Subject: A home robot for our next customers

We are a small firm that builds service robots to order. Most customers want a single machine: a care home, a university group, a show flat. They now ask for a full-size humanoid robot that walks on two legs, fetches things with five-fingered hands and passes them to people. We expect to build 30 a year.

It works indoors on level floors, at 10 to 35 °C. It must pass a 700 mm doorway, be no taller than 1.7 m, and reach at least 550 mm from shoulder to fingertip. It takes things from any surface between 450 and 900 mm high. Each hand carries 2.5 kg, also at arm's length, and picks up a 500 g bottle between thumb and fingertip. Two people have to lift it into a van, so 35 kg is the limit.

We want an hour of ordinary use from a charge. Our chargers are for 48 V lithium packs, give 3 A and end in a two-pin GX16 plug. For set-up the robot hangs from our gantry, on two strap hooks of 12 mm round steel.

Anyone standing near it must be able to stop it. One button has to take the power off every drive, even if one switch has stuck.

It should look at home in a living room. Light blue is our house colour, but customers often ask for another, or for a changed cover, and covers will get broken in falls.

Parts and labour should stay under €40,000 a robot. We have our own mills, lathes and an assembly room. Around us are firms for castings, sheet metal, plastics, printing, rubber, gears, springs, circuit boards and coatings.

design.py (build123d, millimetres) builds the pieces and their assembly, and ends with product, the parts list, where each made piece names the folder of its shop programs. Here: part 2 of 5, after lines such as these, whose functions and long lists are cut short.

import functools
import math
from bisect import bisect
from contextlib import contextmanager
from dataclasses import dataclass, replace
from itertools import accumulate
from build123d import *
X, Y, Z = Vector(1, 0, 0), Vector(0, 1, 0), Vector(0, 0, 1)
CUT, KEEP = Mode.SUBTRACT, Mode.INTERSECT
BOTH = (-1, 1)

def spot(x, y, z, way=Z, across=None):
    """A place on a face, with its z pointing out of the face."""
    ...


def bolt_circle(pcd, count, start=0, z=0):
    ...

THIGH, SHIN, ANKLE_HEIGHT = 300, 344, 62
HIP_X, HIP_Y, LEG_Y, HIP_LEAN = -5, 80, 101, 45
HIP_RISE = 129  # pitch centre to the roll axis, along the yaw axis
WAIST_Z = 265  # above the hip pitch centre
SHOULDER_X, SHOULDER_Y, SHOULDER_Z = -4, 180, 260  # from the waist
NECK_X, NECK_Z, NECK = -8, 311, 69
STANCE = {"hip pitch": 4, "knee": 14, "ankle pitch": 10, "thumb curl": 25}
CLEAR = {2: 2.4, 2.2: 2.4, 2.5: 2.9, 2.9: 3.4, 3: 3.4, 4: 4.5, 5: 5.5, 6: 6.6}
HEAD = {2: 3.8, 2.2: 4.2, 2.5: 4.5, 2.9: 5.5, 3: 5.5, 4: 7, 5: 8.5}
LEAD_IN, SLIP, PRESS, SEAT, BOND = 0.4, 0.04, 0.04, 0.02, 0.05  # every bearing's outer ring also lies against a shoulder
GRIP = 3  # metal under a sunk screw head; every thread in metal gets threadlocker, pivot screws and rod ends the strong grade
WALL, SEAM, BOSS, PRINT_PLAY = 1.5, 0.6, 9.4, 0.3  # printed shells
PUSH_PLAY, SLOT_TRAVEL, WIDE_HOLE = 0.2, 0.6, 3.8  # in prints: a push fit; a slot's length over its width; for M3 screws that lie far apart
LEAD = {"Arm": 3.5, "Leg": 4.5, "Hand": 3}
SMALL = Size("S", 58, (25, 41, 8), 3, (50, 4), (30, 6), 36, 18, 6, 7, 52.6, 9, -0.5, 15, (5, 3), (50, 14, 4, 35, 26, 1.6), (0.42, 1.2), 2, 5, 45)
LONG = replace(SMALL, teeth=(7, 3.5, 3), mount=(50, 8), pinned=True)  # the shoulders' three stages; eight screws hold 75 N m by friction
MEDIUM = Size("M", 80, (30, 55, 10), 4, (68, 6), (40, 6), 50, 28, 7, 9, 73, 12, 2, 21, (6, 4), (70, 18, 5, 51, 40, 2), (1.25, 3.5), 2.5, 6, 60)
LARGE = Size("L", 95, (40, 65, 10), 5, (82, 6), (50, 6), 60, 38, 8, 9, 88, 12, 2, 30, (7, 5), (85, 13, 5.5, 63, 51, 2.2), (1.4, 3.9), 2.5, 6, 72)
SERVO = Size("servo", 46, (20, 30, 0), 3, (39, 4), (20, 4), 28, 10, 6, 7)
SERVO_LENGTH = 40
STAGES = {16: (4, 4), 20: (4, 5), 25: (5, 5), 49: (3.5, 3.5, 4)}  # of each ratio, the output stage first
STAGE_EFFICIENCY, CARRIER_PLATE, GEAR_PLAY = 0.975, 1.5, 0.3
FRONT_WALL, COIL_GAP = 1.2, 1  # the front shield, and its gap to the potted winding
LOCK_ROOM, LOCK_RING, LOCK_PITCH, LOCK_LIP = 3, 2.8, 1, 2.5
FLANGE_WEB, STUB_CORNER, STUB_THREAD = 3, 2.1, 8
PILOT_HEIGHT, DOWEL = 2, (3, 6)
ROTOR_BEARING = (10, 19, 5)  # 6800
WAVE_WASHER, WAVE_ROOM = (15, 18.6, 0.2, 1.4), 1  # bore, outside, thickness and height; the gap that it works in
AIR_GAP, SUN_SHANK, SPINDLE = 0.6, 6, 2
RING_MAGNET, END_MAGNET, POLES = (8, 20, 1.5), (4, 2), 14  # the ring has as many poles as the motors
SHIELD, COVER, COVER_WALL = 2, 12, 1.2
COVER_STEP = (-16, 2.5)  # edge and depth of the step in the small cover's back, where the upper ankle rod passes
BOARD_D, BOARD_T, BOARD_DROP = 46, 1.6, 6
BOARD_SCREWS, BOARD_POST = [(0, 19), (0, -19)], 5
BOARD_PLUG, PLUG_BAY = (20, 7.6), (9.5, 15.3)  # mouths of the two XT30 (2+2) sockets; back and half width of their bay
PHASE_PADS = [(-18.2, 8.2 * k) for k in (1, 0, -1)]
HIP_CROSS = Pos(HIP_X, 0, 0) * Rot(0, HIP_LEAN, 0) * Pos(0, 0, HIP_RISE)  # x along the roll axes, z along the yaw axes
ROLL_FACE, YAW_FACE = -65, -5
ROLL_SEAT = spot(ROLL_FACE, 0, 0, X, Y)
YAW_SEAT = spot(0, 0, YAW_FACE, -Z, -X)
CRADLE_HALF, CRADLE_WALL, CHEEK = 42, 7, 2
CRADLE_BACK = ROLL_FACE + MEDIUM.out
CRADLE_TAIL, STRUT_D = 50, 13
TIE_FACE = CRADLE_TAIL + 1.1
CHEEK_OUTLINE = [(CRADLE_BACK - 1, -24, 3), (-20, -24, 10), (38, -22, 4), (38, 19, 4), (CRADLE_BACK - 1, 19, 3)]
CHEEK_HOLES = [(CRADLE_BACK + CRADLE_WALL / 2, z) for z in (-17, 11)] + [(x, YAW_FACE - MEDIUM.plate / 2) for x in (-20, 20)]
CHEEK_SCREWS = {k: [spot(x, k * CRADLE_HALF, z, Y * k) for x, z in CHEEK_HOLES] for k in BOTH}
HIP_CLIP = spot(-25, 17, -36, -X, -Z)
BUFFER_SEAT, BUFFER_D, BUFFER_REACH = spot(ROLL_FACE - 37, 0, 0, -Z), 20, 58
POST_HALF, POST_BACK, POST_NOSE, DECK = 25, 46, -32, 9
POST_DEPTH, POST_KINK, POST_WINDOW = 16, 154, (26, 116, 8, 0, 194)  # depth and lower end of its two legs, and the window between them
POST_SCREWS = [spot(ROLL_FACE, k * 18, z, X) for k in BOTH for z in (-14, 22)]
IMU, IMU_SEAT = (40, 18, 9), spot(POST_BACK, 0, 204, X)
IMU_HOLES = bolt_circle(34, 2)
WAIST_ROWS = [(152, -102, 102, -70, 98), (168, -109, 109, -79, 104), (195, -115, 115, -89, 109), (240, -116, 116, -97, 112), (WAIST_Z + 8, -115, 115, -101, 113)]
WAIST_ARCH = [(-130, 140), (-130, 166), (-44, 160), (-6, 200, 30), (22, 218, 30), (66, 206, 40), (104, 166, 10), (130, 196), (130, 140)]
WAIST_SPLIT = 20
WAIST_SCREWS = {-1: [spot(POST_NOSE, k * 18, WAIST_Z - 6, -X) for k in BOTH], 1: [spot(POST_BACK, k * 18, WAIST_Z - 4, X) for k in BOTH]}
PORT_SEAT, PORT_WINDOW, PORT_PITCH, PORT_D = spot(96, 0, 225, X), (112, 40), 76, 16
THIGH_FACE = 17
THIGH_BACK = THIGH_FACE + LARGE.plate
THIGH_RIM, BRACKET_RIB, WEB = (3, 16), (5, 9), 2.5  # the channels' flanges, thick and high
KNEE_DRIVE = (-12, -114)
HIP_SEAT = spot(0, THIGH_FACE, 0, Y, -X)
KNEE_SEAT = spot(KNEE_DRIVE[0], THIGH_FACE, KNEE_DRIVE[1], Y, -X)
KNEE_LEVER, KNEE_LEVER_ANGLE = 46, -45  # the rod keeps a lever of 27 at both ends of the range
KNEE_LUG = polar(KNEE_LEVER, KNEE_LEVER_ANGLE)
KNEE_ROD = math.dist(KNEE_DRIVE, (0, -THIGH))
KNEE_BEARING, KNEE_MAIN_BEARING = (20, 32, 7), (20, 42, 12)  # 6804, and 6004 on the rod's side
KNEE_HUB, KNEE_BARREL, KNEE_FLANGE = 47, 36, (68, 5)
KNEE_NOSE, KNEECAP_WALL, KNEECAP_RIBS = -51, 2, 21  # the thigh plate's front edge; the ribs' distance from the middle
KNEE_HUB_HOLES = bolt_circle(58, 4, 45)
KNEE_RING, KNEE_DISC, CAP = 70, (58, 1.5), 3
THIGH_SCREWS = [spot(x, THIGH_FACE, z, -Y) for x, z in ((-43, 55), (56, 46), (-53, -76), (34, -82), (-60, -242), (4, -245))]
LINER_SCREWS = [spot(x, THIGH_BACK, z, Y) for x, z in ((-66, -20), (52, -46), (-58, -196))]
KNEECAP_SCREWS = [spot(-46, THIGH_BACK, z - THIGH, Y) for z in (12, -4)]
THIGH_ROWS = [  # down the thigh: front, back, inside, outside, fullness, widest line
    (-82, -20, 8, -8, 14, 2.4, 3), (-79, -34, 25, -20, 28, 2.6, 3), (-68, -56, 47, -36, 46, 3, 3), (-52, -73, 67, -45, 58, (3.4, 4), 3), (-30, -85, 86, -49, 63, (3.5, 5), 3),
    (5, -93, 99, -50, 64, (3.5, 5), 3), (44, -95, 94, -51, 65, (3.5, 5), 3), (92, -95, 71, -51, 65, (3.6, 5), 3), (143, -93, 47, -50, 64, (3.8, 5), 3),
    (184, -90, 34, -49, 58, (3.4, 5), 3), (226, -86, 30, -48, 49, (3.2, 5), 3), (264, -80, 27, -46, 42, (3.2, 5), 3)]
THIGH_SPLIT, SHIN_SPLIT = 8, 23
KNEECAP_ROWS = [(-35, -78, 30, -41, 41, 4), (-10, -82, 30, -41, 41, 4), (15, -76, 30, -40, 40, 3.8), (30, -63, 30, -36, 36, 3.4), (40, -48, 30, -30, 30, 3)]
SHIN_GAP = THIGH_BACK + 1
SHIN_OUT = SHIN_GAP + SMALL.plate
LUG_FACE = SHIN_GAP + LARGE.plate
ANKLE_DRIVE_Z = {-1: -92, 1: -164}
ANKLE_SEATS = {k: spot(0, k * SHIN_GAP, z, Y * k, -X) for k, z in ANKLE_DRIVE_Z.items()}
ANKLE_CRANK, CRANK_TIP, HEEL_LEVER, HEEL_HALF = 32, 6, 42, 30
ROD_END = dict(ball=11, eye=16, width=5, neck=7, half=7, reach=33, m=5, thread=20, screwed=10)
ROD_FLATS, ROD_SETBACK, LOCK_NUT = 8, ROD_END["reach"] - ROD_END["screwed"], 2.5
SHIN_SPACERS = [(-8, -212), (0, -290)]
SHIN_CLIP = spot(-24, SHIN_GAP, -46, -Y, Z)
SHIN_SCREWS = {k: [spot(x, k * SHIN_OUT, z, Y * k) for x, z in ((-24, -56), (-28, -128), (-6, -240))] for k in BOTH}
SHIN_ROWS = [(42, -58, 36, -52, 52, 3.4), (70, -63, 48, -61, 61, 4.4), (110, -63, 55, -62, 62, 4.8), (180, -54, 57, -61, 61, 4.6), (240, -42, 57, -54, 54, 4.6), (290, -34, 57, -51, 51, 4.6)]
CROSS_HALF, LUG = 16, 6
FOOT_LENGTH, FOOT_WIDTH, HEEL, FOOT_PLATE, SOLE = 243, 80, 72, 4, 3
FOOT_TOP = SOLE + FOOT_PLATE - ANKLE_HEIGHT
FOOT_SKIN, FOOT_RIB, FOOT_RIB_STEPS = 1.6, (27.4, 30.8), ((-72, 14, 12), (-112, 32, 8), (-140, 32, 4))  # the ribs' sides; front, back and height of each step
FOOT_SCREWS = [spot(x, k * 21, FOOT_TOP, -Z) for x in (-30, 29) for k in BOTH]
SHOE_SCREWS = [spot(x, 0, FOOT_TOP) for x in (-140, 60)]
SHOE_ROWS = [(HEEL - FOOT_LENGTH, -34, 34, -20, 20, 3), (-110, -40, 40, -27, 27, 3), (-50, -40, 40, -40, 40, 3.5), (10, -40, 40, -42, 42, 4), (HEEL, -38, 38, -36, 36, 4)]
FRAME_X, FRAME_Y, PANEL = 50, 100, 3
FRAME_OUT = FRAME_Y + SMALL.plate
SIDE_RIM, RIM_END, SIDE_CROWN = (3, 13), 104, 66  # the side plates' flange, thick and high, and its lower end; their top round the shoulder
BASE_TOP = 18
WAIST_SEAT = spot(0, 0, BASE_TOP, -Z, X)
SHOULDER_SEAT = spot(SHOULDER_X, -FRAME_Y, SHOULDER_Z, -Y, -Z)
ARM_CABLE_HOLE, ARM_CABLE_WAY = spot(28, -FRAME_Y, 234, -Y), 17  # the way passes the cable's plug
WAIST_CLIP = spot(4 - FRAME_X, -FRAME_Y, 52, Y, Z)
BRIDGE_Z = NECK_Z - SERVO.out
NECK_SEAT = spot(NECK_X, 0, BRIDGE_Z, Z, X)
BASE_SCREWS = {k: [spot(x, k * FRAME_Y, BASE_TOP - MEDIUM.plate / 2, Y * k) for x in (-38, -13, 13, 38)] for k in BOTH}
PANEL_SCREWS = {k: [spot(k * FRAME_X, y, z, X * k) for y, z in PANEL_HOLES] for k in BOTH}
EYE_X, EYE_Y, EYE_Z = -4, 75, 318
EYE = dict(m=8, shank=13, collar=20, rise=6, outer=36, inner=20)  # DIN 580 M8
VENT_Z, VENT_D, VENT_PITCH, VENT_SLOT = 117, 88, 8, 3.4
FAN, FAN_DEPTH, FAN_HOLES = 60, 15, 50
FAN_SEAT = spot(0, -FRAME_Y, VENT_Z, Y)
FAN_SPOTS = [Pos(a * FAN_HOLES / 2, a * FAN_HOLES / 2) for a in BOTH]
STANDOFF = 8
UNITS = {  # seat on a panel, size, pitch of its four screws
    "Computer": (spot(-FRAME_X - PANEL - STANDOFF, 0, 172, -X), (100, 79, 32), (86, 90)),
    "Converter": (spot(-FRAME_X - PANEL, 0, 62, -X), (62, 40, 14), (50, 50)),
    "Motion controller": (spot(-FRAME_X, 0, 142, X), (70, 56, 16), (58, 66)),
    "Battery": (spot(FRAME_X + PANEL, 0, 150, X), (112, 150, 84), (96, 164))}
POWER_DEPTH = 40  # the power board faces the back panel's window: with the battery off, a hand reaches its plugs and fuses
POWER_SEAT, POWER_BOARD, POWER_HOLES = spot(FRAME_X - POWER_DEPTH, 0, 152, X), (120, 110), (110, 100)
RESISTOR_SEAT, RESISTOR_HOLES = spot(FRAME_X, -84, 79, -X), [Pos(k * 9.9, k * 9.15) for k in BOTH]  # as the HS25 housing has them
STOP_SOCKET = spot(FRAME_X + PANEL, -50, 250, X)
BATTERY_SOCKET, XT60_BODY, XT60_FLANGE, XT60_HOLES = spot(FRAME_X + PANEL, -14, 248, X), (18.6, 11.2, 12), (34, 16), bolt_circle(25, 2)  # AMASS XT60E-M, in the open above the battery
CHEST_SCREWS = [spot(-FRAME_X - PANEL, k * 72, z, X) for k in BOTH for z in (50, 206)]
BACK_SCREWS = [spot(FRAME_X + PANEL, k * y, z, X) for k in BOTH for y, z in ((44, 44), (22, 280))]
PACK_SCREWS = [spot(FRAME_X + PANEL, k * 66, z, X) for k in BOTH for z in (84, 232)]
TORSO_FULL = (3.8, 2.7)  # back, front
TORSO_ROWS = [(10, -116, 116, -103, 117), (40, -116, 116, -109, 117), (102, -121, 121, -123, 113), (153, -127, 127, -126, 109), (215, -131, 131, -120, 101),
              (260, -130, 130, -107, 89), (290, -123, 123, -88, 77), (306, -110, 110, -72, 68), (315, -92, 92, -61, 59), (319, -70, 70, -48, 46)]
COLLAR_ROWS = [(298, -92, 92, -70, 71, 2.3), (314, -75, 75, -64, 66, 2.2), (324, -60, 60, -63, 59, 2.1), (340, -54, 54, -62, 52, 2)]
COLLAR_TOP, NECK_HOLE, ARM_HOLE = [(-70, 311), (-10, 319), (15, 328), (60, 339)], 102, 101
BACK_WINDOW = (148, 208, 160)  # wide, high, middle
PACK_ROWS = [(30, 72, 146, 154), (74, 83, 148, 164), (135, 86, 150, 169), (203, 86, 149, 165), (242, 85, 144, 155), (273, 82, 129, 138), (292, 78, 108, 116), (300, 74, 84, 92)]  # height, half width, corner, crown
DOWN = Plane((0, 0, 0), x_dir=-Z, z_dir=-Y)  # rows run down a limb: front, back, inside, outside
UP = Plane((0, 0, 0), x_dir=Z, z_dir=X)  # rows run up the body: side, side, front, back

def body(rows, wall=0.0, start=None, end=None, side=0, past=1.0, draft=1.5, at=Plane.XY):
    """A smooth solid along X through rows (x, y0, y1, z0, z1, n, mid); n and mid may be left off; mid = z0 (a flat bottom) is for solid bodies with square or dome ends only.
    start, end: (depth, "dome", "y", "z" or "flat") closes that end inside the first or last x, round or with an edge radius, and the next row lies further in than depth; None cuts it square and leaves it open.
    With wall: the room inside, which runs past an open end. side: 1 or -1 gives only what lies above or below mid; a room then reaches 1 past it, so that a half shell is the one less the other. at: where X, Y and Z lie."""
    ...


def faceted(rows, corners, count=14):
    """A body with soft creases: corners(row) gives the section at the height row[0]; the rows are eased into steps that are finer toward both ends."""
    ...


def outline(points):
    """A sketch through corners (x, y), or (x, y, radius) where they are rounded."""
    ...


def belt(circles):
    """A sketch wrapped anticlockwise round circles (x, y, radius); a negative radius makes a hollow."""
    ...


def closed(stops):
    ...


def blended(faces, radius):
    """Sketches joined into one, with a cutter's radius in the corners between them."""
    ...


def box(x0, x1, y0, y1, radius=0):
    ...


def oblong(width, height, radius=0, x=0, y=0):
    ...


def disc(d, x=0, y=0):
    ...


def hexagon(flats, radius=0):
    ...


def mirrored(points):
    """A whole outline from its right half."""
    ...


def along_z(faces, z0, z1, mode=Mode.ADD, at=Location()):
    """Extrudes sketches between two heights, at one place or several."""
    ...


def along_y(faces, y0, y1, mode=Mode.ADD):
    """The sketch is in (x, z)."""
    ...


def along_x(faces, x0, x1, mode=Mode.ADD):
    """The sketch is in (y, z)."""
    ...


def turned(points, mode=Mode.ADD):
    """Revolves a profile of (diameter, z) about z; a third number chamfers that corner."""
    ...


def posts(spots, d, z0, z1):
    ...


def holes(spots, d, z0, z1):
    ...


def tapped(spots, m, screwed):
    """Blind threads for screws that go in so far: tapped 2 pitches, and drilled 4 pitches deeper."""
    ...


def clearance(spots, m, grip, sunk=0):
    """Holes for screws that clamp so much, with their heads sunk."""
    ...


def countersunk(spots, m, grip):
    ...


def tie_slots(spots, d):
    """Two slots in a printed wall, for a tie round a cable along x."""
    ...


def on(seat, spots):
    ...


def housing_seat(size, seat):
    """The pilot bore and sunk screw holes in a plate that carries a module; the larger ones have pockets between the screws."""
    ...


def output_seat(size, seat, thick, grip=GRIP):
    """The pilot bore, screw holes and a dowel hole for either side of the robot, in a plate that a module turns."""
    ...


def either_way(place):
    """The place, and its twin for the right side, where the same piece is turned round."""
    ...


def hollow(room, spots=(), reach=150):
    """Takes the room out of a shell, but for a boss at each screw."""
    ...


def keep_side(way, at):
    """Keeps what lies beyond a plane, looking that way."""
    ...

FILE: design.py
def make_hub(s):
    """The housing's back is z = 0. The front bearing is pressed on, the rear one slides on."""
    bore, _, width = ROTOR_BEARING
    nose, lip, tail = s.nose - FRONT_WALL - WAVE_ROOM - s.end, s.stack_end - 2 - s.end, RING_MAGNET[2] - END_MAGNET[1] - SHIELD
    seat = s.motor[4] - BOND
    with BuildPart() as hub:
        turned([(SUN_SHANK, nose), (bore + 0.01, nose, LEAD_IN), (bore + 0.01, nose - width), (bore + 2.5, nose - width), (bore + 2.5, lip + 4), (seat, lip + 4, LEAD_IN), (seat, lip),
                (s.motor[4] + 3, lip), (s.motor[4] + 3, lip - 1), (bore + 2.5, lip - 1), (bore + 2.5, width - 1), (bore - 0.01, width - 1), (bore - 0.01, tail, 0.3),
                (RING_MAGNET[0] - BOND, tail), (RING_MAGNET[0] - BOND, tail - RING_MAGNET[2], 0.3), (SUN_SHANK, tail - RING_MAGNET[2])])
        if s is not SMALL:
            holes(bolt_circle(s.motor[4] / 2 + 7, 6, 30), round(s.motor[4] * 0.36 - 5), lip - 1, lip + 4)  # lightening
    return hub.part


def make_front_shield(s):
    """The wall between gears and motor, with the sliding seat of the sealed front rotor bearing. It is bonded all round in the housing behind the ring gear,
    and the bearings' preload pushes it onto that gear's end, z = 0."""
    _, seat, width = ROTOR_BEARING
    rim, end = s.ring - SLIP, -FRONT_WALL - WAVE_ROOM - width
    with BuildPart() as shield:
        turned([(WAVE_WASHER[0], 0), (rim, 0, 0.3), (rim, -FRONT_WALL), (seat + 3, -FRONT_WALL), (seat + 3, end), (seat + SEAT, end, LEAD_IN), (seat + SEAT, -FRONT_WALL), (WAVE_WASHER[0], -FRONT_WALL)])
    return shield.part


def shield_blank(s):
    """As turned, with the rib that the board's posts are milled from."""
    _, seat, width = ROTOR_BEARING
    stator, (inner, outer) = s.motor[0], (2 * BOARD_SCREWS[0][1] + k * (BOARD_POST + 1) for k in BOTH)
    with BuildPart() as blank:
        turned([(seat - 3, -SHIELD), (inner, -SHIELD), (inner, -BOARD_DROP), (outer, -BOARD_DROP), (outer, -SHIELD), (s.od, -SHIELD, 0.3), (s.od, 0), (stator, 0), (stator, 1, 0.3),
                (seat + 4, 1), (seat + 4, width - 1), (seat - SEAT / 2, width - 1, LEAD_IN), (seat - SEAT / 2, -1), (seat - 3, -1)])
    return blank.part


def make_shield(s):
    """End shield with the rear rotor bearing and the driver board. The motor's leads pass a window and are soldered with the cover off."""
    stator, seat = s.motor[0], ROTOR_BEARING[1]
    screws = [Pos(x, y, -BOARD_DROP) for x, y in BOARD_SCREWS]
    with BuildPart() as shield:
        add(shield_blank(s))
        keep_side(Z, -SHIELD)
        add(posts(screws, BOARD_POST, 0, BOARD_DROP - SHIELD))
        holes(screws, 2, 0, BOARD_DROP + 1)
        holes(bolt_circle((stator + seat + 4) / 2, 6), round((stator - seat - 4) * 0.38 - 1), -SHIELD, 1)
        holes([Pos(0, 0, -s.end) * place for place in s.cover_spots], s.cover_m + 0.2, -SHIELD, 0)
        if s is not SMALL:
            holes(bolt_circle(stator - 12, 6, 30), 9, -SHIELD, 1)  # lightening
    return shield.part


def cover_tie(s, lane=0):
    """Where a cable is tied to a cover: on a ledge behind each plug, or on the back of the small one, on the joint's axis."""
    return spot(s.od / 2 - 5.5, lane * BOARD_PLUG[1], SHIELD - BOARD_DROP - BOARD_T, -Z) if s.od > SMALL.od else spot(0, 0, -COVER, -Z)


def make_cover(s):
    """Rear cover; its rim is z = 0. Both sockets lie open in its bay, where fingers reach the plugs."""
    screws = [Pos(0, 0, -s.end) * place * Rot(180, 0, 0) for place in s.cover_spots]
    reach, floor, (back, half) = (s.od + s.motor[0]) / 4, SHIELD - BOARD_DROP - BOARD_T, PLUG_BAY
    turns = [Rot(0, 0, 60 + 120 * k) for k in range(3)]
    with BuildPart() as cover:
        turned([(0, -COVER), (s.od, -COVER, 1.5), (s.od, 0), (s.od - 2 * COVER_WALL, 0), (s.od - 2 * COVER_WALL, COVER_WALL - COVER, 1), (0, COVER_WALL - COVER)])
        along_z((box(half + 2, s.od, -half - COVER_WALL, half + COVER_WALL) & disc(s.od - COVER_WALL)).face(), floor + COVER_WALL, COVER_WALL - COVER)
        along_z(disc(BOARD_D + 2 * PRINT_PLAY), 0, COVER_WALL - COVER, CUT)
        along_z(box(back, s.od, -half, half, 1), floor, -COVER, CUT)
        tie_slots([cover_tie(s)] if s is SMALL else [cover_tie(s, k) for k in BOTH], LEAD["Arm" if s is SMALL else "Leg"])
        along_z(box(reach - 3.6, s.od / 2 - 0.6, -3.8, 3.8, 1.5), 0, COVER_WALL - COVER, at=turns)
        if s is SMALL:
            edge, depth = COVER_STEP
            along_z((box(-s.od, edge + COVER_WALL, -s.od, s.od) & disc(s.od - COVER_WALL)).face(), COVER_WALL + depth - COVER, COVER_WALL - COVER)
            along_z(box(-s.od, edge, -s.od, s.od), depth - COVER, -COVER, CUT)
        along_z(box(reach - 2.4, s.od, -2.5, 2.5, 2.4), -GRIP, -COVER, CUT, turns)  # scallops for the screw heads
        holes(screws, s.cover_m + 0.3, 0, GRIP)
    return cover.part


def make_driver_board():
    with BuildPart() as board:
        along_z(disc(BOARD_D), 0, BOARD_T)
        along_z([disc(CLEAR[2.2], x, y) for x, y in BOARD_SCREWS] + [disc(1.55, *pad) for pad in PHASE_PADS], 0, BOARD_T, CUT)
    return board.part


def make_stator(s):
    outside, stack, coil, bore, _, rim = s.motor
    with BuildPart() as stator:
        turned([(bore, 0), (bore + 2.6, 0), (bore + 2.6, -coil, 1.2), (outside - 2 * rim, -coil, 1.2), (outside - 2 * rim, 0), (outside, 0), (outside, stack, 0.2),
                (outside - 2 * rim, stack), (outside - 2 * rim, stack + coil, 1.2), (bore + 2.6, stack + coil, 1.2), (bore + 2.6, stack), (bore, stack)])
    return stator.part


def make_rotor(s):
    _, stack, _, gap_d, bore, _ = s.motor
    with BuildPart() as rotor:
        turned([(bore, -2, 0.3), (gap_d - 2 * AIR_GAP, -2), (gap_d - 2 * AIR_GAP, stack + 2), (bore, stack + 2)])
    return rotor.part


def make_ring_gear(s):
    """Bonded against its shoulder with retaining compound, which the peak torque loads with 1 MPa at most."""
    with BuildPart() as ring:
        turned([(s.pitch, -LOCK_ROOM), (s.ring - BOND, -LOCK_ROOM, LEAD_IN), (s.ring - BOND, -s.gear), (s.pitch, -s.gear)])
    return ring.part


def make_carrier(s, ratio):
    """The output carrier with its tapped stub. The faster carriers float between their planets, and bear nothing of the motor."""
    front, top = s.bearing[1] - 2 * LOCK_LIP - 1, -LOCK_ROOM
    with BuildPart() as carrier:
        along_z(hexagon(s.hexagon + SEAT, STUB_CORNER), 0, s.stub)
        chamfer(carrier.edges().group_by(Axis.Z)[-1], LEAD_IN)
        turned([(0, 0), (s.bearing[0] + 4, 0), (s.bearing[0] + 4, -0.5), (front, -0.5), (front, top), (0, top)])
        for stage, teeth in zip(STAGES[ratio], s.teeth):
            sun = s.pitch / (stage - 1)
            along_z(disc(front), top, top + CARRIER_PLATE)
            add(posts(bolt_circle((s.pitch + sun) / 2, 5 if stage < 4 else 4), (s.pitch - sun) / 2 - 0.4, top, top - teeth))
            top -= teeth + CARRIER_PLATE
        along_z(disc(SPINDLE + 1), -LOCK_ROOM, -s.gear, CUT)
        along_z(disc(SPINDLE), -LOCK_ROOM, 3, CUT)
        along_z(disc(s.centre_m), s.stub - STUB_THREAD, s.stub, CUT)
        if s.hexagon > 20:
            along_z((disc(s.hexagon - 5) - disc(s.centre_m + 4)).face(), 4, s.stub, CUT)
    return carrier.part


def make_sun(s, ratio):
    """Its shank is bonded in the hub, and holds over three times the largest motor's peak."""
    d, top = s.pitch / (STAGES[ratio][-1] - 1), s.teeth[-1] + GEAR_PLAY - 0.2
    with BuildPart() as sun:
        turned([(SPINDLE + 0.6, -18), (SUN_SHANK - 0.03, -18, LEAD_IN), (SUN_SHANK - 0.03, GEAR_PLAY + 0.2), (d, GEAR_PLAY + 0.2), (d, top), (SPINDLE + 0.6, top)])
    return sun.part


def make_wave_washer():
    """Preloads both rotor bearings; drawn 0.4 higher than its gap."""
    bore, outside, thick, high = WAVE_WASHER
    edge = outside / 2 + 0.1
    with BuildPart() as washer:
        along_y(closed([[Vector(-edge, 0), Vector(0, high - thick), Vector(edge, 0)], [Vector(edge, thick), Vector(0, high), Vector(-edge, thick)]]), -edge, edge)
        along_z((disc(outside) - disc(bore)).face(), -1, high + 1, KEEP)
    return washer.part


def spindle_length(s):
    return 3 - s.face - (s.end - SHIELD)


def make_servo_case():
    with BuildPart() as case:
        turned([(0, -SERVO_LENGTH), (SERVO.od, -SERVO_LENGTH, 2), (SERVO.od, 0, 0.5), (SERVO.bearing[1] - SLIP, 0), (SERVO.bearing[1] - SLIP, 1.5, LEAD_IN),
                (SERVO.bearing[0] + 0.1, 1.5), (SERVO.bearing[0] + 0.1, -12), (0, -12)])
        holes(SERVO.mount_spots, SERVO.m, 0, -7)
    return case.part


def make_servo_output():
    top = SERVO.out + PILOT_HEIGHT
    with BuildPart() as output:
        turned([(0, -11.9), (SERVO.bearing[0], -11.9), (SERVO.bearing[0], 1.6), (SERVO.flange, 1.6), (SERVO.flange, SERVO.out), (SERVO.pilot - SLIP, SERVO.out), (SERVO.pilot - SLIP, top, LEAD_IN), (0, top)])
        holes(SERVO.output_spots, SERVO.m, 0, -6)
        holes([SERVO.dowel_spot], DOWEL[0] + BOND, 0, -4)
    return output.part


# ================================================================ pelvis and hips
def make_pelvis_plate():
    """Carries both hip roll modules; drawn about the crossing of the hip axes."""
    with BuildPart() as plate:
        along_x(blended([oblong(2 * HIP_Y, 60, 0, 0, 2)] + [disc(MEDIUM.od + 4, k * HIP_Y) for k in BOTH], 12), ROLL_FACE, ROLL_FACE + MEDIUM.plate)
        for k in BOTH:
            housing_seat(MEDIUM, Pos(0, k * HIP_Y, 0) * ROLL_SEAT)
        along_x([oblong(20, 14, 6, 0, z) for z in (-16, 19)], ROLL_FACE, ROLL_FACE + MEDIUM.plate, CUT)
        clearance(POST_SCREWS, 5, MEDIUM.plate)
        clearance([spot(ROLL_FACE + MEDIUM.plate, 0, 0, -X)], 4, GRIP, 4)
    return plate.part


def make_pelvis_strut():
    length = TIE_FACE - ROLL_FACE - MEDIUM.plate
    with BuildPart() as strut:
        turned([(0, 0), (STRUT_D, 0, LEAD_IN), (STRUT_D, length, LEAD_IN), (0, length)])
        tapped([spot(0, 0, 0, -Z), spot(0, 0, length)], 4, 7)
    return strut.part


def make_pelvis_tie():
    """Steadies the far ends of both roll axes."""
    with BuildPart() as tie:
        along_x(blended([oblong(2 * HIP_Y, 15)] + [disc(26, k * HIP_Y) for k in BOTH], 12), TIE_FACE, TIE_FACE + LUG)
        along_x([disc(10, k * HIP_Y) for k in BOTH], TIE_FACE, TIE_FACE + LUG, CUT)
        clearance([spot(TIE_FACE, 0, 0, X)], 4, GRIP, 4)
    return tie.part


def make_pelvis_post():
    """Rises from the pelvis plate to the waist flange."""
    slope = lambda x, z, *r: ((p := (HIP_CROSS * Pos(x, 0, z)).position).X, p.Z, *r)
    top = WAIST_Z + BASE_TOP - MEDIUM.out
    with BuildPart() as post:
        along_y(outline([slope(ROLL_FACE, -22), slope(ROLL_FACE, 34), (POST_BACK, 188, 10), (POST_BACK, top, 3), (POST_NOSE, top, 2), (POST_NOSE, top - 21, 2), (POST_NOSE + 6, top - 21, 2),
                         (POST_NOSE + 6, top - DECK, 4.5), (POST_BACK - POST_DEPTH, top - DECK, 8), (POST_BACK - POST_DEPTH, POST_KINK, 8), slope(ROLL_FACE - 12, -22, 3)]), -POST_HALF, POST_HALF)
        output_seat(MEDIUM, Pos(0, 0, WAIST_Z) * WAIST_SEAT * Rot(0, 0, 90), DECK, DECK)
        along_x(oblong(*POST_WINDOW), 0, 80, CUT)
        tapped(on(HIP_CROSS, POST_SCREWS), 5, 7)
        holes(WAIST_SCREWS[-1], 3, 0, -6)
        tapped(WAIST_SCREWS[1] + on(IMU_SEAT, IMU_HOLES), 3, 5)
    return post.part


def make_hip_cradle():
    """Turns on the roll flange and carries the yaw module."""
    with BuildPart() as cradle:
        along_z(outline([(CRADLE_BACK, -CRADLE_HALF), (30, -CRADLE_HALF, 12), (CRADLE_TAIL, -8), (CRADLE_TAIL, 8), (30, CRADLE_HALF, 12), (CRADLE_BACK, CRADLE_HALF)]), YAW_FACE - MEDIUM.plate, YAW_FACE)
        along_z(box(CRADLE_HALF, CRADLE_TAIL, -8, 8), YAW_FACE, 8)
        along_x(disc(6), CRADLE_HALF, CRADLE_TAIL, CUT)
        along_x(outline(mirrored([(CRADLE_HALF, -24), (CRADLE_HALF, 17), (18, 26, 10)])), CRADLE_BACK, CRADLE_BACK + CRADLE_WALL)
        housing_seat(MEDIUM, YAW_SEAT)
        holes([YAW_SEAT * Pos(40, k * 30) for k in BOTH], 13, 0, MEDIUM.plate)  # lightening
        output_seat(MEDIUM, ROLL_SEAT, PILOT_HEIGHT + 2, PILOT_HEIGHT + 2)
        clearance(on(ROLL_SEAT, MEDIUM.output_spots), MEDIUM.m, CRADLE_WALL)
        tapped(CHEEK_SCREWS[-1] + CHEEK_SCREWS[1], 3, 6)
    return cradle.part


def make_hip_cheek():
    with BuildPart() as cheek:
        along_z(outline(CHEEK_OUTLINE), 0, CHEEK)
        along_z([disc(CLEAR[3], *at) for at in CHEEK_HOLES], 0, CHEEK, CUT)
    return cheek.part


def make_hip_buffer():
    """The round boss under a hip roll module, bonded to the housing's waist, which runs along x."""
    with BuildPart() as buffer:
        along_z(disc(BUFFER_D), 0, BUFFER_REACH)
        fillet(buffer.edges().group_by(Axis.Z)[-1], 4)
        along_z(disc(BUFFER_D - 2 * GRIP), 0, BUFFER_REACH - GRIP, CUT)
        along_x(disc(MEDIUM.waist + BOND), -BUFFER_D, BUFFER_D, CUT)
    return buffer.part


def make_hip_bracket():
    """A channel from the yaw flange down to the pitch flange; drawn along the yaw axis."""
    top, face, (thick, high) = YAW_FACE - MEDIUM.out, THIGH_FACE + HIP_Y - LEG_Y, BRACKET_RIB
    front, back = face + LARGE.out, face + LARGE.out + LARGE.plate
    shape = lambda less, *end: outline(mirrored([(25 - less, *end), (25 - less, 50 - HIP_RISE, 40), (32 - less, 20 - HIP_RISE, 40), (32 - less, less - 32 - HIP_RISE, 32 - less)]))
    with BuildPart() as bracket:
        along_y(shape(0, top), front, back + high)
        along_y(shape(thick, top - MEDIUM.plate, 4.5), back, back + high, CUT)
        along_y(box(-40, 40, -200, -HIP_RISE - 6), back, back + high, CUT)
        along_y(box(thick - 25, 25 - thick, 36 - HIP_RISE, top - 20, 9), front + WEB, back, CUT)
        along_z(outline(mirrored([(17, -25, 4), (25, -14, 4), (25, 25, 2)])), top - MEDIUM.plate, top)
        output_seat(MEDIUM, YAW_SEAT, PILOT_HEIGHT + 2, PILOT_HEIGHT + 2)
        holes(on(YAW_SEAT * Rot(0, 0, 180), [MEDIUM.dowel_spot]), DOWEL[0] + 0.1, 0, PILOT_HEIGHT + 2)
        clearance(on(YAW_SEAT, MEDIUM.output_spots), MEDIUM.m, MEDIUM.plate)
        output_seat(LARGE, spot(0, face, -HIP_RISE, Y, Z), LARGE.plate)
        holes(either_way(HIP_CLIP), 3, 0, -thick)
    return bracket.part


def waist_body(wall=0):
    return body([(*row, TORSO_FULL, 0) for row in WAIST_ROWS], wall, draft=0, at=UP)


def make_waist_cover(side):
    """side: -1 the front half, 1 the back half with the well for the charging socket and main switch."""
    with BuildPart() as cover:
        add(waist_body())
        room = waist_body(WALL)
        if side > 0:
            room = room.cut(along_z(oblong(PORT_WINDOW[0] + 2 * WALL, PORT_WINDOW[1] + 2 * WALL, 10), -WALL, 40, Mode.PRIVATE, PORT_SEAT))
        hollow(room, WAIST_SCREWS[side])
        along_y(outline(WAIST_ARCH), -150, 150, CUT)
        holes([HIP_CROSS * Pos(0, k * HIP_Y, 0) * ROLL_SEAT for k in BOTH], MEDIUM.od + 8, MEDIUM.end - SHIELD - COVER - 4, 0)
        keep_side(X * side, side * WAIST_SPLIT + SEAM / 2)
        clearance(WAIST_SCREWS[side], 3, GRIP, 100)
        if side > 0:
            along_z(oblong(*PORT_WINDOW, 8), 0, 40, CUT, PORT_SEAT)
            along_z([disc(PORT_D + PRINT_PLAY, k * PORT_PITCH / 2) for k in BOTH], -WALL, 0, CUT, PORT_SEAT)
    return cover.part


# ================================================================ thigh
def side_of(place):
    return place.position.X, place.position.Z


@functools.cache
def make_thigh_plate():
    """A channel that carries the hip pitch and knee modules, the knee hub and the shells."""
    (thick, high), seat = THIGH_RIM, LARGE.od + 1
    roots = [(0, 0), (0, 0), KNEE_DRIVE, KNEE_DRIVE, (-5, -242), (-5, -240), (0, 0), (0, 0), (-8, -196)]
    ears = [belt([(*side_of(place), 4.7), (*root, 2)]) for place, root in zip(THIGH_SCREWS + LINER_SCREWS, roots)]
    seats = [disc(seat), disc(seat, *KNEE_DRIVE), disc(KNEE_FLANGE[0] + 1, 0, -THIGH)]
    inside = blended([*seats, belt([(0, 0, 31), (*KNEE_DRIVE, 31)]), belt([(*KNEE_DRIVE, 27), (0, -THIGH, 17)])], 16)
    outside = (Face(inside.outer_wire().offset_2d(thick)) & box(-80, 80, 12 - THIGH, -20)).face()
    with BuildPart() as plate:
        along_y(outside, THIGH_FACE - high, THIGH_FACE)
        along_y(inside, THIGH_FACE - high, THIGH_FACE, CUT)
        along_y(blended([outside, disc(LARGE.od), disc(KNEE_FLANGE[0], 0, -THIGH), box(KNEE_NOSE, 0, -THIGH - 9, -THIGH + 17, 5), *ears], 4.5), THIGH_FACE, THIGH_BACK)
        along_y([outline([(-29.5, -180, 9), (-24, -238, 9), (14.5, -238, 9), (14.5, -180, 9)]), oblong(42, 18, 8.6, KNEE_DRIVE[0] / 2, KNEE_DRIVE[1] / 2)], THIGH_FACE, THIGH_BACK - WEB, CUT)
        along_y([disc(18, -10, -255), box(-52, -29, -256, -228, 8.5)], THIGH_FACE, THIGH_BACK - 4, CUT)
        along_y(disc(KNEE_HUB, 0, -THIGH), THIGH_FACE, THIGH_BACK, CUT)
        housing_seat(LARGE, HIP_SEAT)
        housing_seat(LARGE, KNEE_SEAT)
        holes(on(spot(0, THIGH_FACE, -THIGH, -Y), KNEE_HUB_HOLES), 4, 0, -LARGE.plate)
        holes(THIGH_SCREWS + LINER_SCREWS + KNEECAP_SCREWS, 3, 0, -LARGE.plate)
    return plate.part


@functools.cache
def thigh_body(wall=0):
    rows = [(THIGH_ROWS[1][0], *THIGH_ROWS[0][1:]), *THIGH_ROWS[2:]] if wall else THIGH_ROWS
    return body(rows + [(THIGH_ROWS[-1][0] + 6, *THIGH_ROWS[-1][1:])] * bool(wall), wall, past=0, draft=0, at=DOWN)


def knee_notch():
    along_y(outline([(-1, 30 - THIGH), (36, 71 - THIGH), (60, 30 - THIGH)]), -80, 80, CUT)


@functools.cache
def make_thigh_shell():
    with BuildPart() as shell:
        add(thigh_body())
        hollow(thigh_body(WALL), THIGH_SCREWS)
        keep_side(-Y, -THIGH_SPLIT)
        add(posts(THIGH_SCREWS, BOSS, 0, THIGH_FACE - THIGH_SPLIT))
        knee_notch()
        clearance(THIGH_SCREWS, 3, GRIP, 100)
        holes(THIGH_SCREWS, WIDE_HOLE, 0, GRIP)
    return shell.part


@functools.cache
def make_thigh_liner():
    """The black cover on the inside of the thigh. The hip bracket swings in a slot, under a flap."""
    swing, flap = outline([(-130, 100), (-14, -32), (130, -20), (130, 100)]), outline([(-68, -40), (-48, 35, 20), (50, 35, 26), (70, -10, 40), (70, -40)])
    with BuildPart() as liner:
        add(thigh_body())
        hollow(thigh_body(WALL), LINER_SCREWS)
        keep_side(Y, THIGH_SPLIT + SEAM)
        along_y(swing, THIGH_BACK - 1, THIGH_BACK + 13 + BRACKET_RIB[1], CUT)
        along_y((swing - flap).face(), THIGH_BACK, 60, CUT)
        holes(on(Rot(0, HIP_LEAN - STANCE["hip pitch"], 0) * spot(0, THIGH_FACE, 0, Y, Z), LARGE.output_spots), HEAD[5] + 1, 0, 40)  # for its screws
        along_y(outline([(-2, -THIGH), (-2, -250, 10), (14, -140, 20), (36, -108, 10), (70, -108), (70, -THIGH)]), 0, 60, CUT)  # the knee rod leaves here
        clearance(LINER_SCREWS, 3, GRIP, 100)
    return liner.part

@functools.cache
def make_kneecap():
    """Drawn about the knee. Two ribs carry a kneeling load onto the hub's barrel and the thigh plate's edge, and the cable runs between them."""
    screws, half = on(Pos(0, 0, THIGH), KNEECAP_SCREWS), KNEECAP_WALL / 2
    saddle = outline([(-90, 34), (-60, 34), (-6, 20), (-6, -20), (-43, -39), (-90, -39)]) - disc(KNEE_BARREL + 0.2)
    with BuildPart() as ribs:
        along_y(saddle.face(), -KNEECAP_RIBS - half, half - KNEECAP_RIBS)
        along_y(outline([(-90, 34), (KNEE_NOSE, 34), (KNEE_NOSE, -9.2), (-43, -9.2), (-43, -39), (-90, -39)]), KNEECAP_RIBS - half, KNEECAP_RIBS + half)
        along_y(box(-90, -66, 10 - half, 10 + half), -50, 50)
    with BuildPart() as room:
        add(body(KNEECAP_ROWS, KNEECAP_WALL, draft=0, at=DOWN).cut(*posts(screws, BOSS, 0, 150)))
        along_y(disc(KNEE_RING + 5), -60, 60)
        along_y(outline([(-27, 50), (-27, 0), (-37, 0), (-43, -50), (60, -50), (60, 50)]), -60, 60)
        add(ribs.part, mode=CUT)
    with BuildPart() as cap:
        add(body(KNEECAP_ROWS, draft=0, at=DOWN))
        hollow(room.part)
        clearance(screws, 3, GRIP, 40)
    return cap.part


def make_knee_hub():
    """Its flange lies on the thigh plate at z = 0, round the main bearing."""
    (_, seat, width), (_, main, deep) = KNEE_BEARING, KNEE_MAIN_BEARING
    low, high = -LARGE.plate, THIGH_FACE + THIGH_BACK
    with BuildPart() as hub:
        turned([(main - SEAT, low, LEAD_IN), (KNEE_HUB - SLIP, low, LEAD_IN), (KNEE_HUB - SLIP, 0), (KNEE_FLANGE[0], 0, 0.3), (*KNEE_FLANGE, 0.3), (KNEE_HUB + 1, KNEE_FLANGE[1]),
                (KNEE_BARREL, KNEE_FLANGE[1] + 6), (KNEE_BARREL, high, 0.3), (seat - SEAT, high, LEAD_IN), (seat - SEAT, high - width), (seat - 2, high - width),
                (seat - 2, low + deep + 6), (main - 4, low + deep + 1), (main - 4, low + deep), (main - SEAT, low + deep)])
        clearance(KNEE_HUB_HOLES, 4, KNEE_FLANGE[1])
        holes([Rot(0, 0, k * 22.5) * at for at in KNEE_HUB_HOLES for k in (1, 2, 3)], 7.5, 0, KNEE_FLANGE[1])  # lightening
    return hub.part


def make_knee_axle():
    half, d = SHIN_OUT - 2.2, KNEE_BEARING[0] - 0.01
    with BuildPart() as axle:
        turned([(0, -half), (d, -half, 0.5), (d, -16), (13, -8), (13, 0), (d, 8), (d, half, 0.5), (0, half)])
        tapped([spot(0, 0, k * half, Z * k) for k in BOTH], 5, 9)
    return axle.part


def make_knee_spacer():
    """Between the inner rings, so that the axle's screws don't load the balls."""
    bore, low, high = KNEE_BEARING[0] + 0.1, KNEE_BEARING[2] - THIGH_BACK, THIGH_BACK - KNEE_MAIN_BEARING[2]
    with BuildPart() as spacer:
        turned([(bore, low, 0.3), (23, low), (23, high), (bore, high, 0.3)])
    return spacer.part


def make_knee_ring():
    """The bright cap that clamps a shin plate to the axle."""
    floor = CAP - KNEE_DISC[1]
    with BuildPart() as ring:
        turned([(0, -2), (KNEE_BEARING[0] - 0.1, -2, LEAD_IN), (KNEE_BEARING[0] - 0.1, 0), (KNEE_RING, 0), (KNEE_RING, CAP, 1), (KNEE_DISC[0] + 0.6, CAP), (KNEE_DISC[0] + 0.6, floor), (0, floor)])
        countersunk([Pos(0, 0, -2)], 5, 2 + floor)
        holes(bolt_circle(42, 8, 22.5), 12, 0, floor)  # lightening, under the disc
    return ring.part


def make_disc(d, thick):
    with BuildPart() as plate:
        along_z(disc(d), 0, thick)
    return plate.part


def make_knee_crank():
    with BuildPart() as crank:
        along_z(belt([(0, 0, 32), (KNEE_LEVER, 0, 10)]), 0, LARGE.plate)
        output_seat(LARGE, Pos(0, 0, -LARGE.out), LARGE.plate)
        along_z(disc(8, KNEE_LEVER), 0, LARGE.plate, CUT)
        holes(bolt_circle(51, 6, 30)[1:5], 9, WEB, LARGE.plate)  # lightening
    return crank.part


def make_knee_rod():
    """Its eyes stand proud, so that it passes over the knee ring."""
    with BuildPart() as rod:
        along_z(blended([disc(19), disc(19, KNEE_ROD), box(0, KNEE_ROD, -6, 6)], 8), 2, 8.8)
        along_z([disc(19), disc(19, KNEE_ROD)], 0, 2)
        along_z([disc(12), disc(12, KNEE_ROD)], 0, 9, CUT)
    return rod.part


# ================================================================ shin and foot
def make_shin_plate(side):
    """Each carries one ankle module, and has a window for the other's cover. Both legs take the same pair."""
    upper, lower = ANKLE_DRIVE_Z[-1], ANKLE_DRIVE_Z[1]
    inner, outer = side * SHIN_GAP, side * SHIN_OUT
    with BuildPart() as plate:
        along_y(blended([belt([(0, 0, 26), (0, upper, 36)]), belt([(0, upper, 36), (0, lower, 36)]), belt([(0, lower, 36), (-5, -218, 12)]), belt([(-5, -212, 13), (0, -SHIN, 9.5)]),
                         belt([(0, 0, 16), (*KNEE_LUG, 10)])], 6), inner, outer)
        along_y(disc(18, *KNEE_LUG), outer, side * LUG_FACE)
        along_y(disc(8, *KNEE_LUG), inner, side * LUG_FACE, CUT)
        housing_seat(SMALL, ANKLE_SEATS[side])
        along_y([disc(SMALL.od + 3, 0, ANKLE_DRIVE_Z[-side]), disc(KNEE_BEARING[0]), disc(10, 0, -SHIN), oblong(34, 32, 9, 0, -37),
                 belt([(-3.4, -253, 5), (-2.5, -277, 5)]), belt([(-1.5, -304, 4.6), (-0.6, -328, 4.6)])], inner, outer, CUT)
        pockets = [Pos(0, ANKLE_DRIVE_Z[side]) * Rot(0, 0, 90 * k) * oblong(9.4, 22, 4.6, 27.6) for k in range(4)]
        along_y(pockets + [oblong(13, 22, 6, 25.5, (upper + lower) / 2), disc(11, 4, -205)], side * (SHIN_GAP + WEB), outer, CUT)
        clearance([spot(x, inner, z, Y * side) for x, z in SHIN_SPACERS], 4, 2, 4)
        holes(SHIN_SCREWS[side], 3, 0, -SMALL.plate)
        along_y(disc(3 if side > 0 else CLEAR[4], *side_of(SHIN_CLIP)), inner, outer, CUT)  # the clip's thread, and the way for its key
    return plate.part


@functools.cache
def make_shin_cover(side):
    """side: -1 the blue shell, 1 the black liner on the inside."""
    with BuildPart() as cover:
        add(body(SHIN_ROWS, draft=0, at=DOWN))
        hollow(body(SHIN_ROWS, WALL, draft=0, at=DOWN), SHIN_SCREWS[side])
        keep_side(Y * side, side * SHIN_SPLIT + SEAM / 2)
        along_y(outline([(10, -30), (34, -52, 20), (80, -60), (80, -30)]), -80, 80, CUT)  # hollow of the knee
        if side > 0:
            along_y(outline([(20, -30), (30, -56), (80, -82), (80, -30)]), 0, 48, CUT)  # the knee rod swings here
        clearance(SHIN_SCREWS[side], 3, GRIP, 60)
    return cover.part


def make_ankle_crank():
    with BuildPart() as crank:
        along_z(belt([(0, 0, 20), (ANKLE_CRANK, 0, 6)]), 0, CRANK_TIP)
        output_seat(SMALL, Pos(0, 0, -SMALL.out), SMALL.plate)
        along_z(disc(ROD_END["m"], ANKLE_CRANK), 0, CRANK_TIP, CUT)
    return crank.part


def make_ankle_rod(centres):
    """Hexagon bar, which a spanner holds while each rod end is turned into line and locked by its nut."""
    length = centres - 2 * ROD_SETBACK
    with BuildPart() as rod:
        along_z(hexagon(ROD_FLATS), 0, length)
        tapped([spot(0, 0, 0, -Z), spot(0, 0, length)], ROD_END["m"], ROD_END["screwed"] + 2)
    return rod.part


def make_rod_end_eye():
    e = ROD_END
    with BuildPart() as eye:
        along_y(disc(e["eye"]), -e["width"] / 2, e["width"] / 2)
        turned([(0, -e["reach"]), (e["m"], -e["reach"], 0.5), (e["m"], -10), (e["width"] - 0.4, -9), (e["width"] - 0.4, -7), (0, -7)])
        Sphere(e["ball"] / 2 + 0.04, mode=CUT, rotation=(90, 0, 0))
    return eye.part


def make_rod_end_ball():
    e = ROD_END
    with BuildPart() as ball:
        Sphere(e["ball"] / 2)
        along_z(disc(e["neck"]), -e["half"], e["half"])
        along_z(disc(e["m"] + SLIP), -e["half"], e["half"], CUT)
    return ball.part


def make_ankle_cross():
    """Its ends run on the flanges of four bushes."""
    long, short = SHIN_GAP - 1.1, CROSS_HALF - 1.1
    with BuildPart() as cross:
        along_z(outline(mirrored([(8, -long), (8, -8, 4.5), (short, -8), (short, 8), (8, 8, 4.5), (8, long)])), -8, 8)
        tapped([spot(0, k * long, 0, Y * k) for k in BOTH], 6, 8)
        tapped([spot(k * short, 0, 0, X * k) for k in BOTH], 6, 8)
    return cross.part


def make_ankle_block():
    """Two lugs for the roll axis, and the heel bar for the rods."""
    floor = FOOT_TOP + 5
    with BuildPart() as block:
        along_z(outline([(-36, -27, 6), (HEEL_LEVER + 5, -27, 14), (HEEL_LEVER + 5, 27, 14), (-36, 27, 6)]), FOOT_TOP, floor)
        for k in BOTH:
            along_x(outline(mirrored([(11, floor), (11, 11, 11)])), k * CROSS_HALF, k * (CROSS_HALF + LUG))
        along_x(outline(mirrored([(11, floor), (11, -14, 8), (HEEL_HALF, -6), (HEEL_HALF, 6), (5, 11, 10)])), HEEL_LEVER - 5, HEEL_LEVER + 5)
        along_x(disc(14), 30, 60, CUT)  # the rear pivot screw goes in through here
        along_x(disc(10), -30, 30, CUT)
        along_x([disc(11, 0, z) for z in (-21, -36)], -30, 60, CUT)  # lightening
        along_z([oblong(24, 20, 8)] + [oblong(40, 24, 9, 0, k * 28) for k in BOTH], FOOT_TOP, floor, CUT)
        tapped([spot(HEEL_LEVER, k * HEEL_HALF, 0, Y * k) for k in BOTH], 5, 6)
        holes(FOOT_SCREWS, 4, 0, FOOT_TOP - floor)
    return block.part


def footprint():
    toe, half = HEEL - FOOT_LENGTH, FOOT_WIDTH / 2
    return outline([(toe, -half, 36), (HEEL, -half, 30), (HEEL, half, 30), (toe, half, 36)])


def make_foot_plate():
    """Two ribs carry the toe's load back past the ankle block's screws."""
    inner, outer = FOOT_RIB
    with BuildPart() as plate:
        along_z(footprint(), FOOT_TOP - FOOT_PLATE, FOOT_TOP)
        pockets = [box(-160, -137, 6, 23, 8.2), box(-140, 44, outer, FOOT_WIDTH / 2 - 1.8, 3), box(40, 62, 6, 25, 8.2)]
        along_z([box(-134, -40, -inner, inner, 9)] + [Pos(0, (k - 1) * pocket.center().Y) * pocket for pocket in pockets for k in BOTH], FOOT_TOP - FOOT_PLATE + FOOT_SKIN, FOOT_TOP, CUT)
        for front, back, high in FOOT_RIB_STEPS:
            along_z([box(front, back, k * inner, k * outer) for k in BOTH], FOOT_TOP, FOOT_TOP + high)
        along_z([oblong(46, 46, 9), oblong(50, 30, 14, -88)], FOOT_TOP - FOOT_PLATE, FOOT_TOP, CUT)
        countersunk(FOOT_SCREWS, 4, FOOT_PLATE)
        holes(SHOE_SCREWS, 3, 0, -FOOT_PLATE)
    return plate.part


def make_sole():
    with BuildPart() as sole:
        along_z(footprint(), 0, SOLE)
    return sole.part


def make_shoe():
    ends = dict(start=(34, "dome"), end=(24, "dome"), draft=0, at=Plane.XY.offset(FOOT_TOP - 4))
    with BuildPart() as shoe:
        add(body(SHOE_ROWS, **ends))
        hollow(body(SHOE_ROWS, WALL, **ends), SHOE_SCREWS)
        keep_side(Z, FOOT_TOP)
        along_z(box(-38, HEEL_LEVER + 7, -31, 31, 2), FOOT_TOP, 0, CUT)
        clearance(SHOE_SCREWS, 3, 4.5, 40)
    return shoe.part


# ================================================================ torso
def unit_spots(pitch):
    return [Pos(a * pitch[0] / 2, b * pitch[1] / 2) for a in BOTH for b in BOTH]


def power_posts():
    return on(POWER_SEAT * Pos(0, 0, POWER_DEPTH) * FLIP, unit_spots(POWER_HOLES))


def make_torso_base():
    with BuildPart() as base:
        along_z(oblong(86, 2 * FRAME_Y), BASE_TOP - MEDIUM.plate, BASE_TOP)
        housing_seat(MEDIUM, WAIST_SEAT)
        along_z([oblong(68, 50, 10, 0, k * 66) for k in BOTH], 0, BASE_TOP, CUT)  # the leg cables pass here
        tapped(BASE_SCREWS[-1] + BASE_SCREWS[1], 3, 5)
    return base.part


@functools.cache
def make_torso_side():
    """Carries a shoulder pitch module and a fan. A flange round its top leads the arm's roll moment down to the panels' upper and middle screws."""
    low, (thick, high) = BASE_TOP - MEDIUM.plate - 1, SIDE_RIM
    shape = lambda less: belt([(FRAME_X - 4, low + 4, 4 - less), (FRAME_X - 20, 222, 20 - less), (SHOULDER_X, SHOULDER_Z, SIDE_CROWN / 2 - less), (20 - FRAME_X, 222, 20 - less), (4 - FRAME_X, low + 4, 4 - less)])
    with BuildPart() as side:
        along_y(shape(0), -FRAME_Y, -FRAME_OUT)
        along_y((shape(0) - shape(thick) - box(-60, 60, 0, RIM_END)).face(), -FRAME_Y, high - FRAME_Y)
        housing_seat(LONG, SHOULDER_SEAT)
        along_y([disc(FAN - 3, 0, VENT_Z), box(-42, 42, 22, 84, 12), box(-43, 43, 150, 218, 16), disc(ARM_CABLE_WAY + 3, *side_of(ARM_CABLE_HOLE)), disc(13, -35, 230)], -FRAME_Y, -FRAME_OUT, CUT)
        along_y(oblong(82, 80, 10, 0, VENT_Z), -FRAME_Y - GRIP, -FRAME_OUT, CUT)
        holes(on(FAN_SEAT, FAN_SPOTS) + [WAIST_CLIP], 3, 0, -SMALL.plate)
        clearance(BASE_SCREWS[-1], 3, GRIP, SMALL.plate)
        tapped([place for k in BOTH for place in PANEL_SCREWS[k][:3]], 3, 5.5)
    return side.part


def make_torso_panel(side):
    """Shear panel that carries the electrics. side: -1 front, 1 back."""
    inner, outer = side * FRAME_X, side * (FRAME_X + PANEL)
    edge = FRAME_OUT + 1
    with BuildPart() as panel:
        along_x(outline(mirrored([(edge, 14, 5), (edge, 228, 5), (34, 276, 20), (24, BRIDGE_Z + 7.5, 3)])), inner, outer)
        if side < 0:
            windows = [oblong(44, 140, 8, k * 74, 128) for k in BOTH] + [oblong(14, 54, 6, k * 38, 73) for k in BOTH] + [oblong(16, 36, 6, k * 37, 151) for k in BOTH]
            windows += [oblong(46, 78, 8, 0, 136), oblong(36, 62, 8, 0, 54), oblong(72, 48, 8, 0, 208), disc(26, 0, 256)] + [oblong(58, 18, 8, k * 64, 32) for k in BOTH]
            windows += [outline([(k * 26, 240, 5), (k * 50, 226, 5), (k * 94, 222, 3), (k * 26, 267, 5)]) for k in BOTH] + [oblong(30, 20, 6, 0, 286)]
            clearance(CHEST_SCREWS, 2.9, PANEL)
        else:
            windows = [oblong(94, 136, 12, 0, 150), oblong(72, 50, 10, 0, 48), oblong(32, 42, 10, 21, 248), oblong(XT60_BODY[0] + LEAD_IN, XT60_BODY[1] + LEAD_IN, 1, BATTERY_SOCKET.position.Y, BATTERY_SOCKET.position.Z), oblong(30, 20, 6, 0, 287)] + [oblong(32, 88, 8, k * 80, 136) for k in BOTH]
            windows += [oblong(34, 32, 8, k * 80, z) for k in BOTH for z in (50, 204)]  # a driver reaches the chest's screws
            windows += [oblong(26, 14, 6, 86, 79)] + [oblong(9, 36, 4.4, k * 54, 40) for k in BOTH]
            holes(BACK_SCREWS + PACK_SCREWS, 3, 0, -PANEL)
            holes(power_posts() + on(RESISTOR_SEAT, RESISTOR_HOLES) + on(BATTERY_SOCKET, XT60_HOLES), 3, 0, -PANEL)
            holes([STOP_SOCKET], PORT_D + 0.2, 0, -PANEL)
        along_x(windows, inner, outer, CUT)
        clearance(PANEL_SCREWS[side], 3, PANEL)
        holes([place for seat, _, pitch in UNITS.values() if seat.position.X * side > 0 for place in on(seat, unit_spots(pitch))], 3, 0, -PANEL - STANDOFF)
    return panel.part


def make_neck_bridge():
    """Carries the neck yaw servo and the lifting eyes."""
    top = BRIDGE_Z + SERVO.plate
    with BuildPart() as bridge:
        along_z(blended([oblong(2 * FRAME_X, 44), belt([(EYE_X, -EYE_Y, 11), (EYE_X, EYE_Y, 11)])], 12), BRIDGE_Z, top)
        along_z([disc(EYE["collar"], EYE_X, k * EYE_Y) for k in BOTH], top, EYE_Z)
        along_z([disc(EYE["m"], EYE_X, k * EYE_Y) for k in BOTH] + [oblong(16, 24, 6, 28), oblong(10, 20, 4.9, -39)], BRIDGE_Z, EYE_Z, CUT)
        housing_seat(SERVO, NECK_SEAT)
        tapped([place for k in BOTH for place in PANEL_SCREWS[k][6:]], 3, 5.5)
    return bridge.part


@functools.cache
def torso_body(wall=0):
    rows = [(*row, TORSO_FULL, 0) for row in (TORSO_ROWS[:-1] if wall > 0 else TORSO_ROWS)]
    return body([(-4, *rows[0][1:])] * bool(wall) + rows, wall, past=0, draft=0, at=UP)


def make_torso_shell(side):
    """side: -1 the chest, 1 the back."""
    slots = [oblong(VENT_SLOT, math.sqrt(VENT_D ** 2 - 4 * x * x), VENT_SLOT / 2, x) - oblong(VENT_PITCH, 3, 0, x, (-1) ** k * 12)
             for k in range(-4, 6) if k * side >= 0 for x in [EYE_X + VENT_PITCH * k]]
    rim = (disc(VENT_D + 11, 0, VENT_Z) - disc(VENT_D + 6, 0, VENT_Z)).face()
    with BuildPart() as shell:
        add(body(COLLAR_ROWS, draft=0, at=UP))
        along_y(outline([(-90, 311), *COLLAR_TOP[1:], (90, 350), (-90, 350)]), -90, 90, CUT)
        add(torso_body())
        add(along_y(rim, -150, 150, Mode.PRIVATE) & torso_body(-SEAM))  # a bead round each vent
        hollow(torso_body(WALL), CHEST_SCREWS if side < 0 else BACK_SCREWS, side * 150)
        keep_side(X * side, side * EYE_X + SEAM / 2)
        along_z([disc(NECK_HOLE, NECK_X)] + [disc(EYE["collar"] + 3, EYE_X, k * EYE_Y) for k in BOTH], 290, 350, CUT)
        along_y(disc(ARM_HOLE, SHOULDER_X, SHOULDER_Z), FRAME_OUT - 1, 150, CUT)
        along_y(disc(ARM_HOLE, SHOULDER_X, SHOULDER_Z), 1 - FRAME_OUT, -150, CUT)
        along_y([Pos(0, VENT_Z) * face for cut in slots for face in cut.faces()], -150, 150, CUT)
        if side < 0:
            holes(CHEST_SCREWS, 2.3, 0, -10)
        else:
            along_x(oblong(*BACK_WINDOW[:2], 14, 0, BACK_WINDOW[2]), 60, 150, CUT)
            clearance(BACK_SCREWS, 3, GRIP, 100)
    return shell.part


def pack_body(wall=0):
    rows = [(z + wall * ((k == 0) - (k >= len(PACK_ROWS) - 2)), half - wall, corner - 1.3 * wall, crown - 1.3 * wall) for k, (z, half, corner, crown) in enumerate(PACK_ROWS)]
    return faceted(rows, lambda half, corner, crown: [(50 - wall, -half), (corner, -half, 8), (crown, -0.5 * half, 50), (crown, 0.5 * half, 50), (corner, half, 8), (50 - wall, half)])
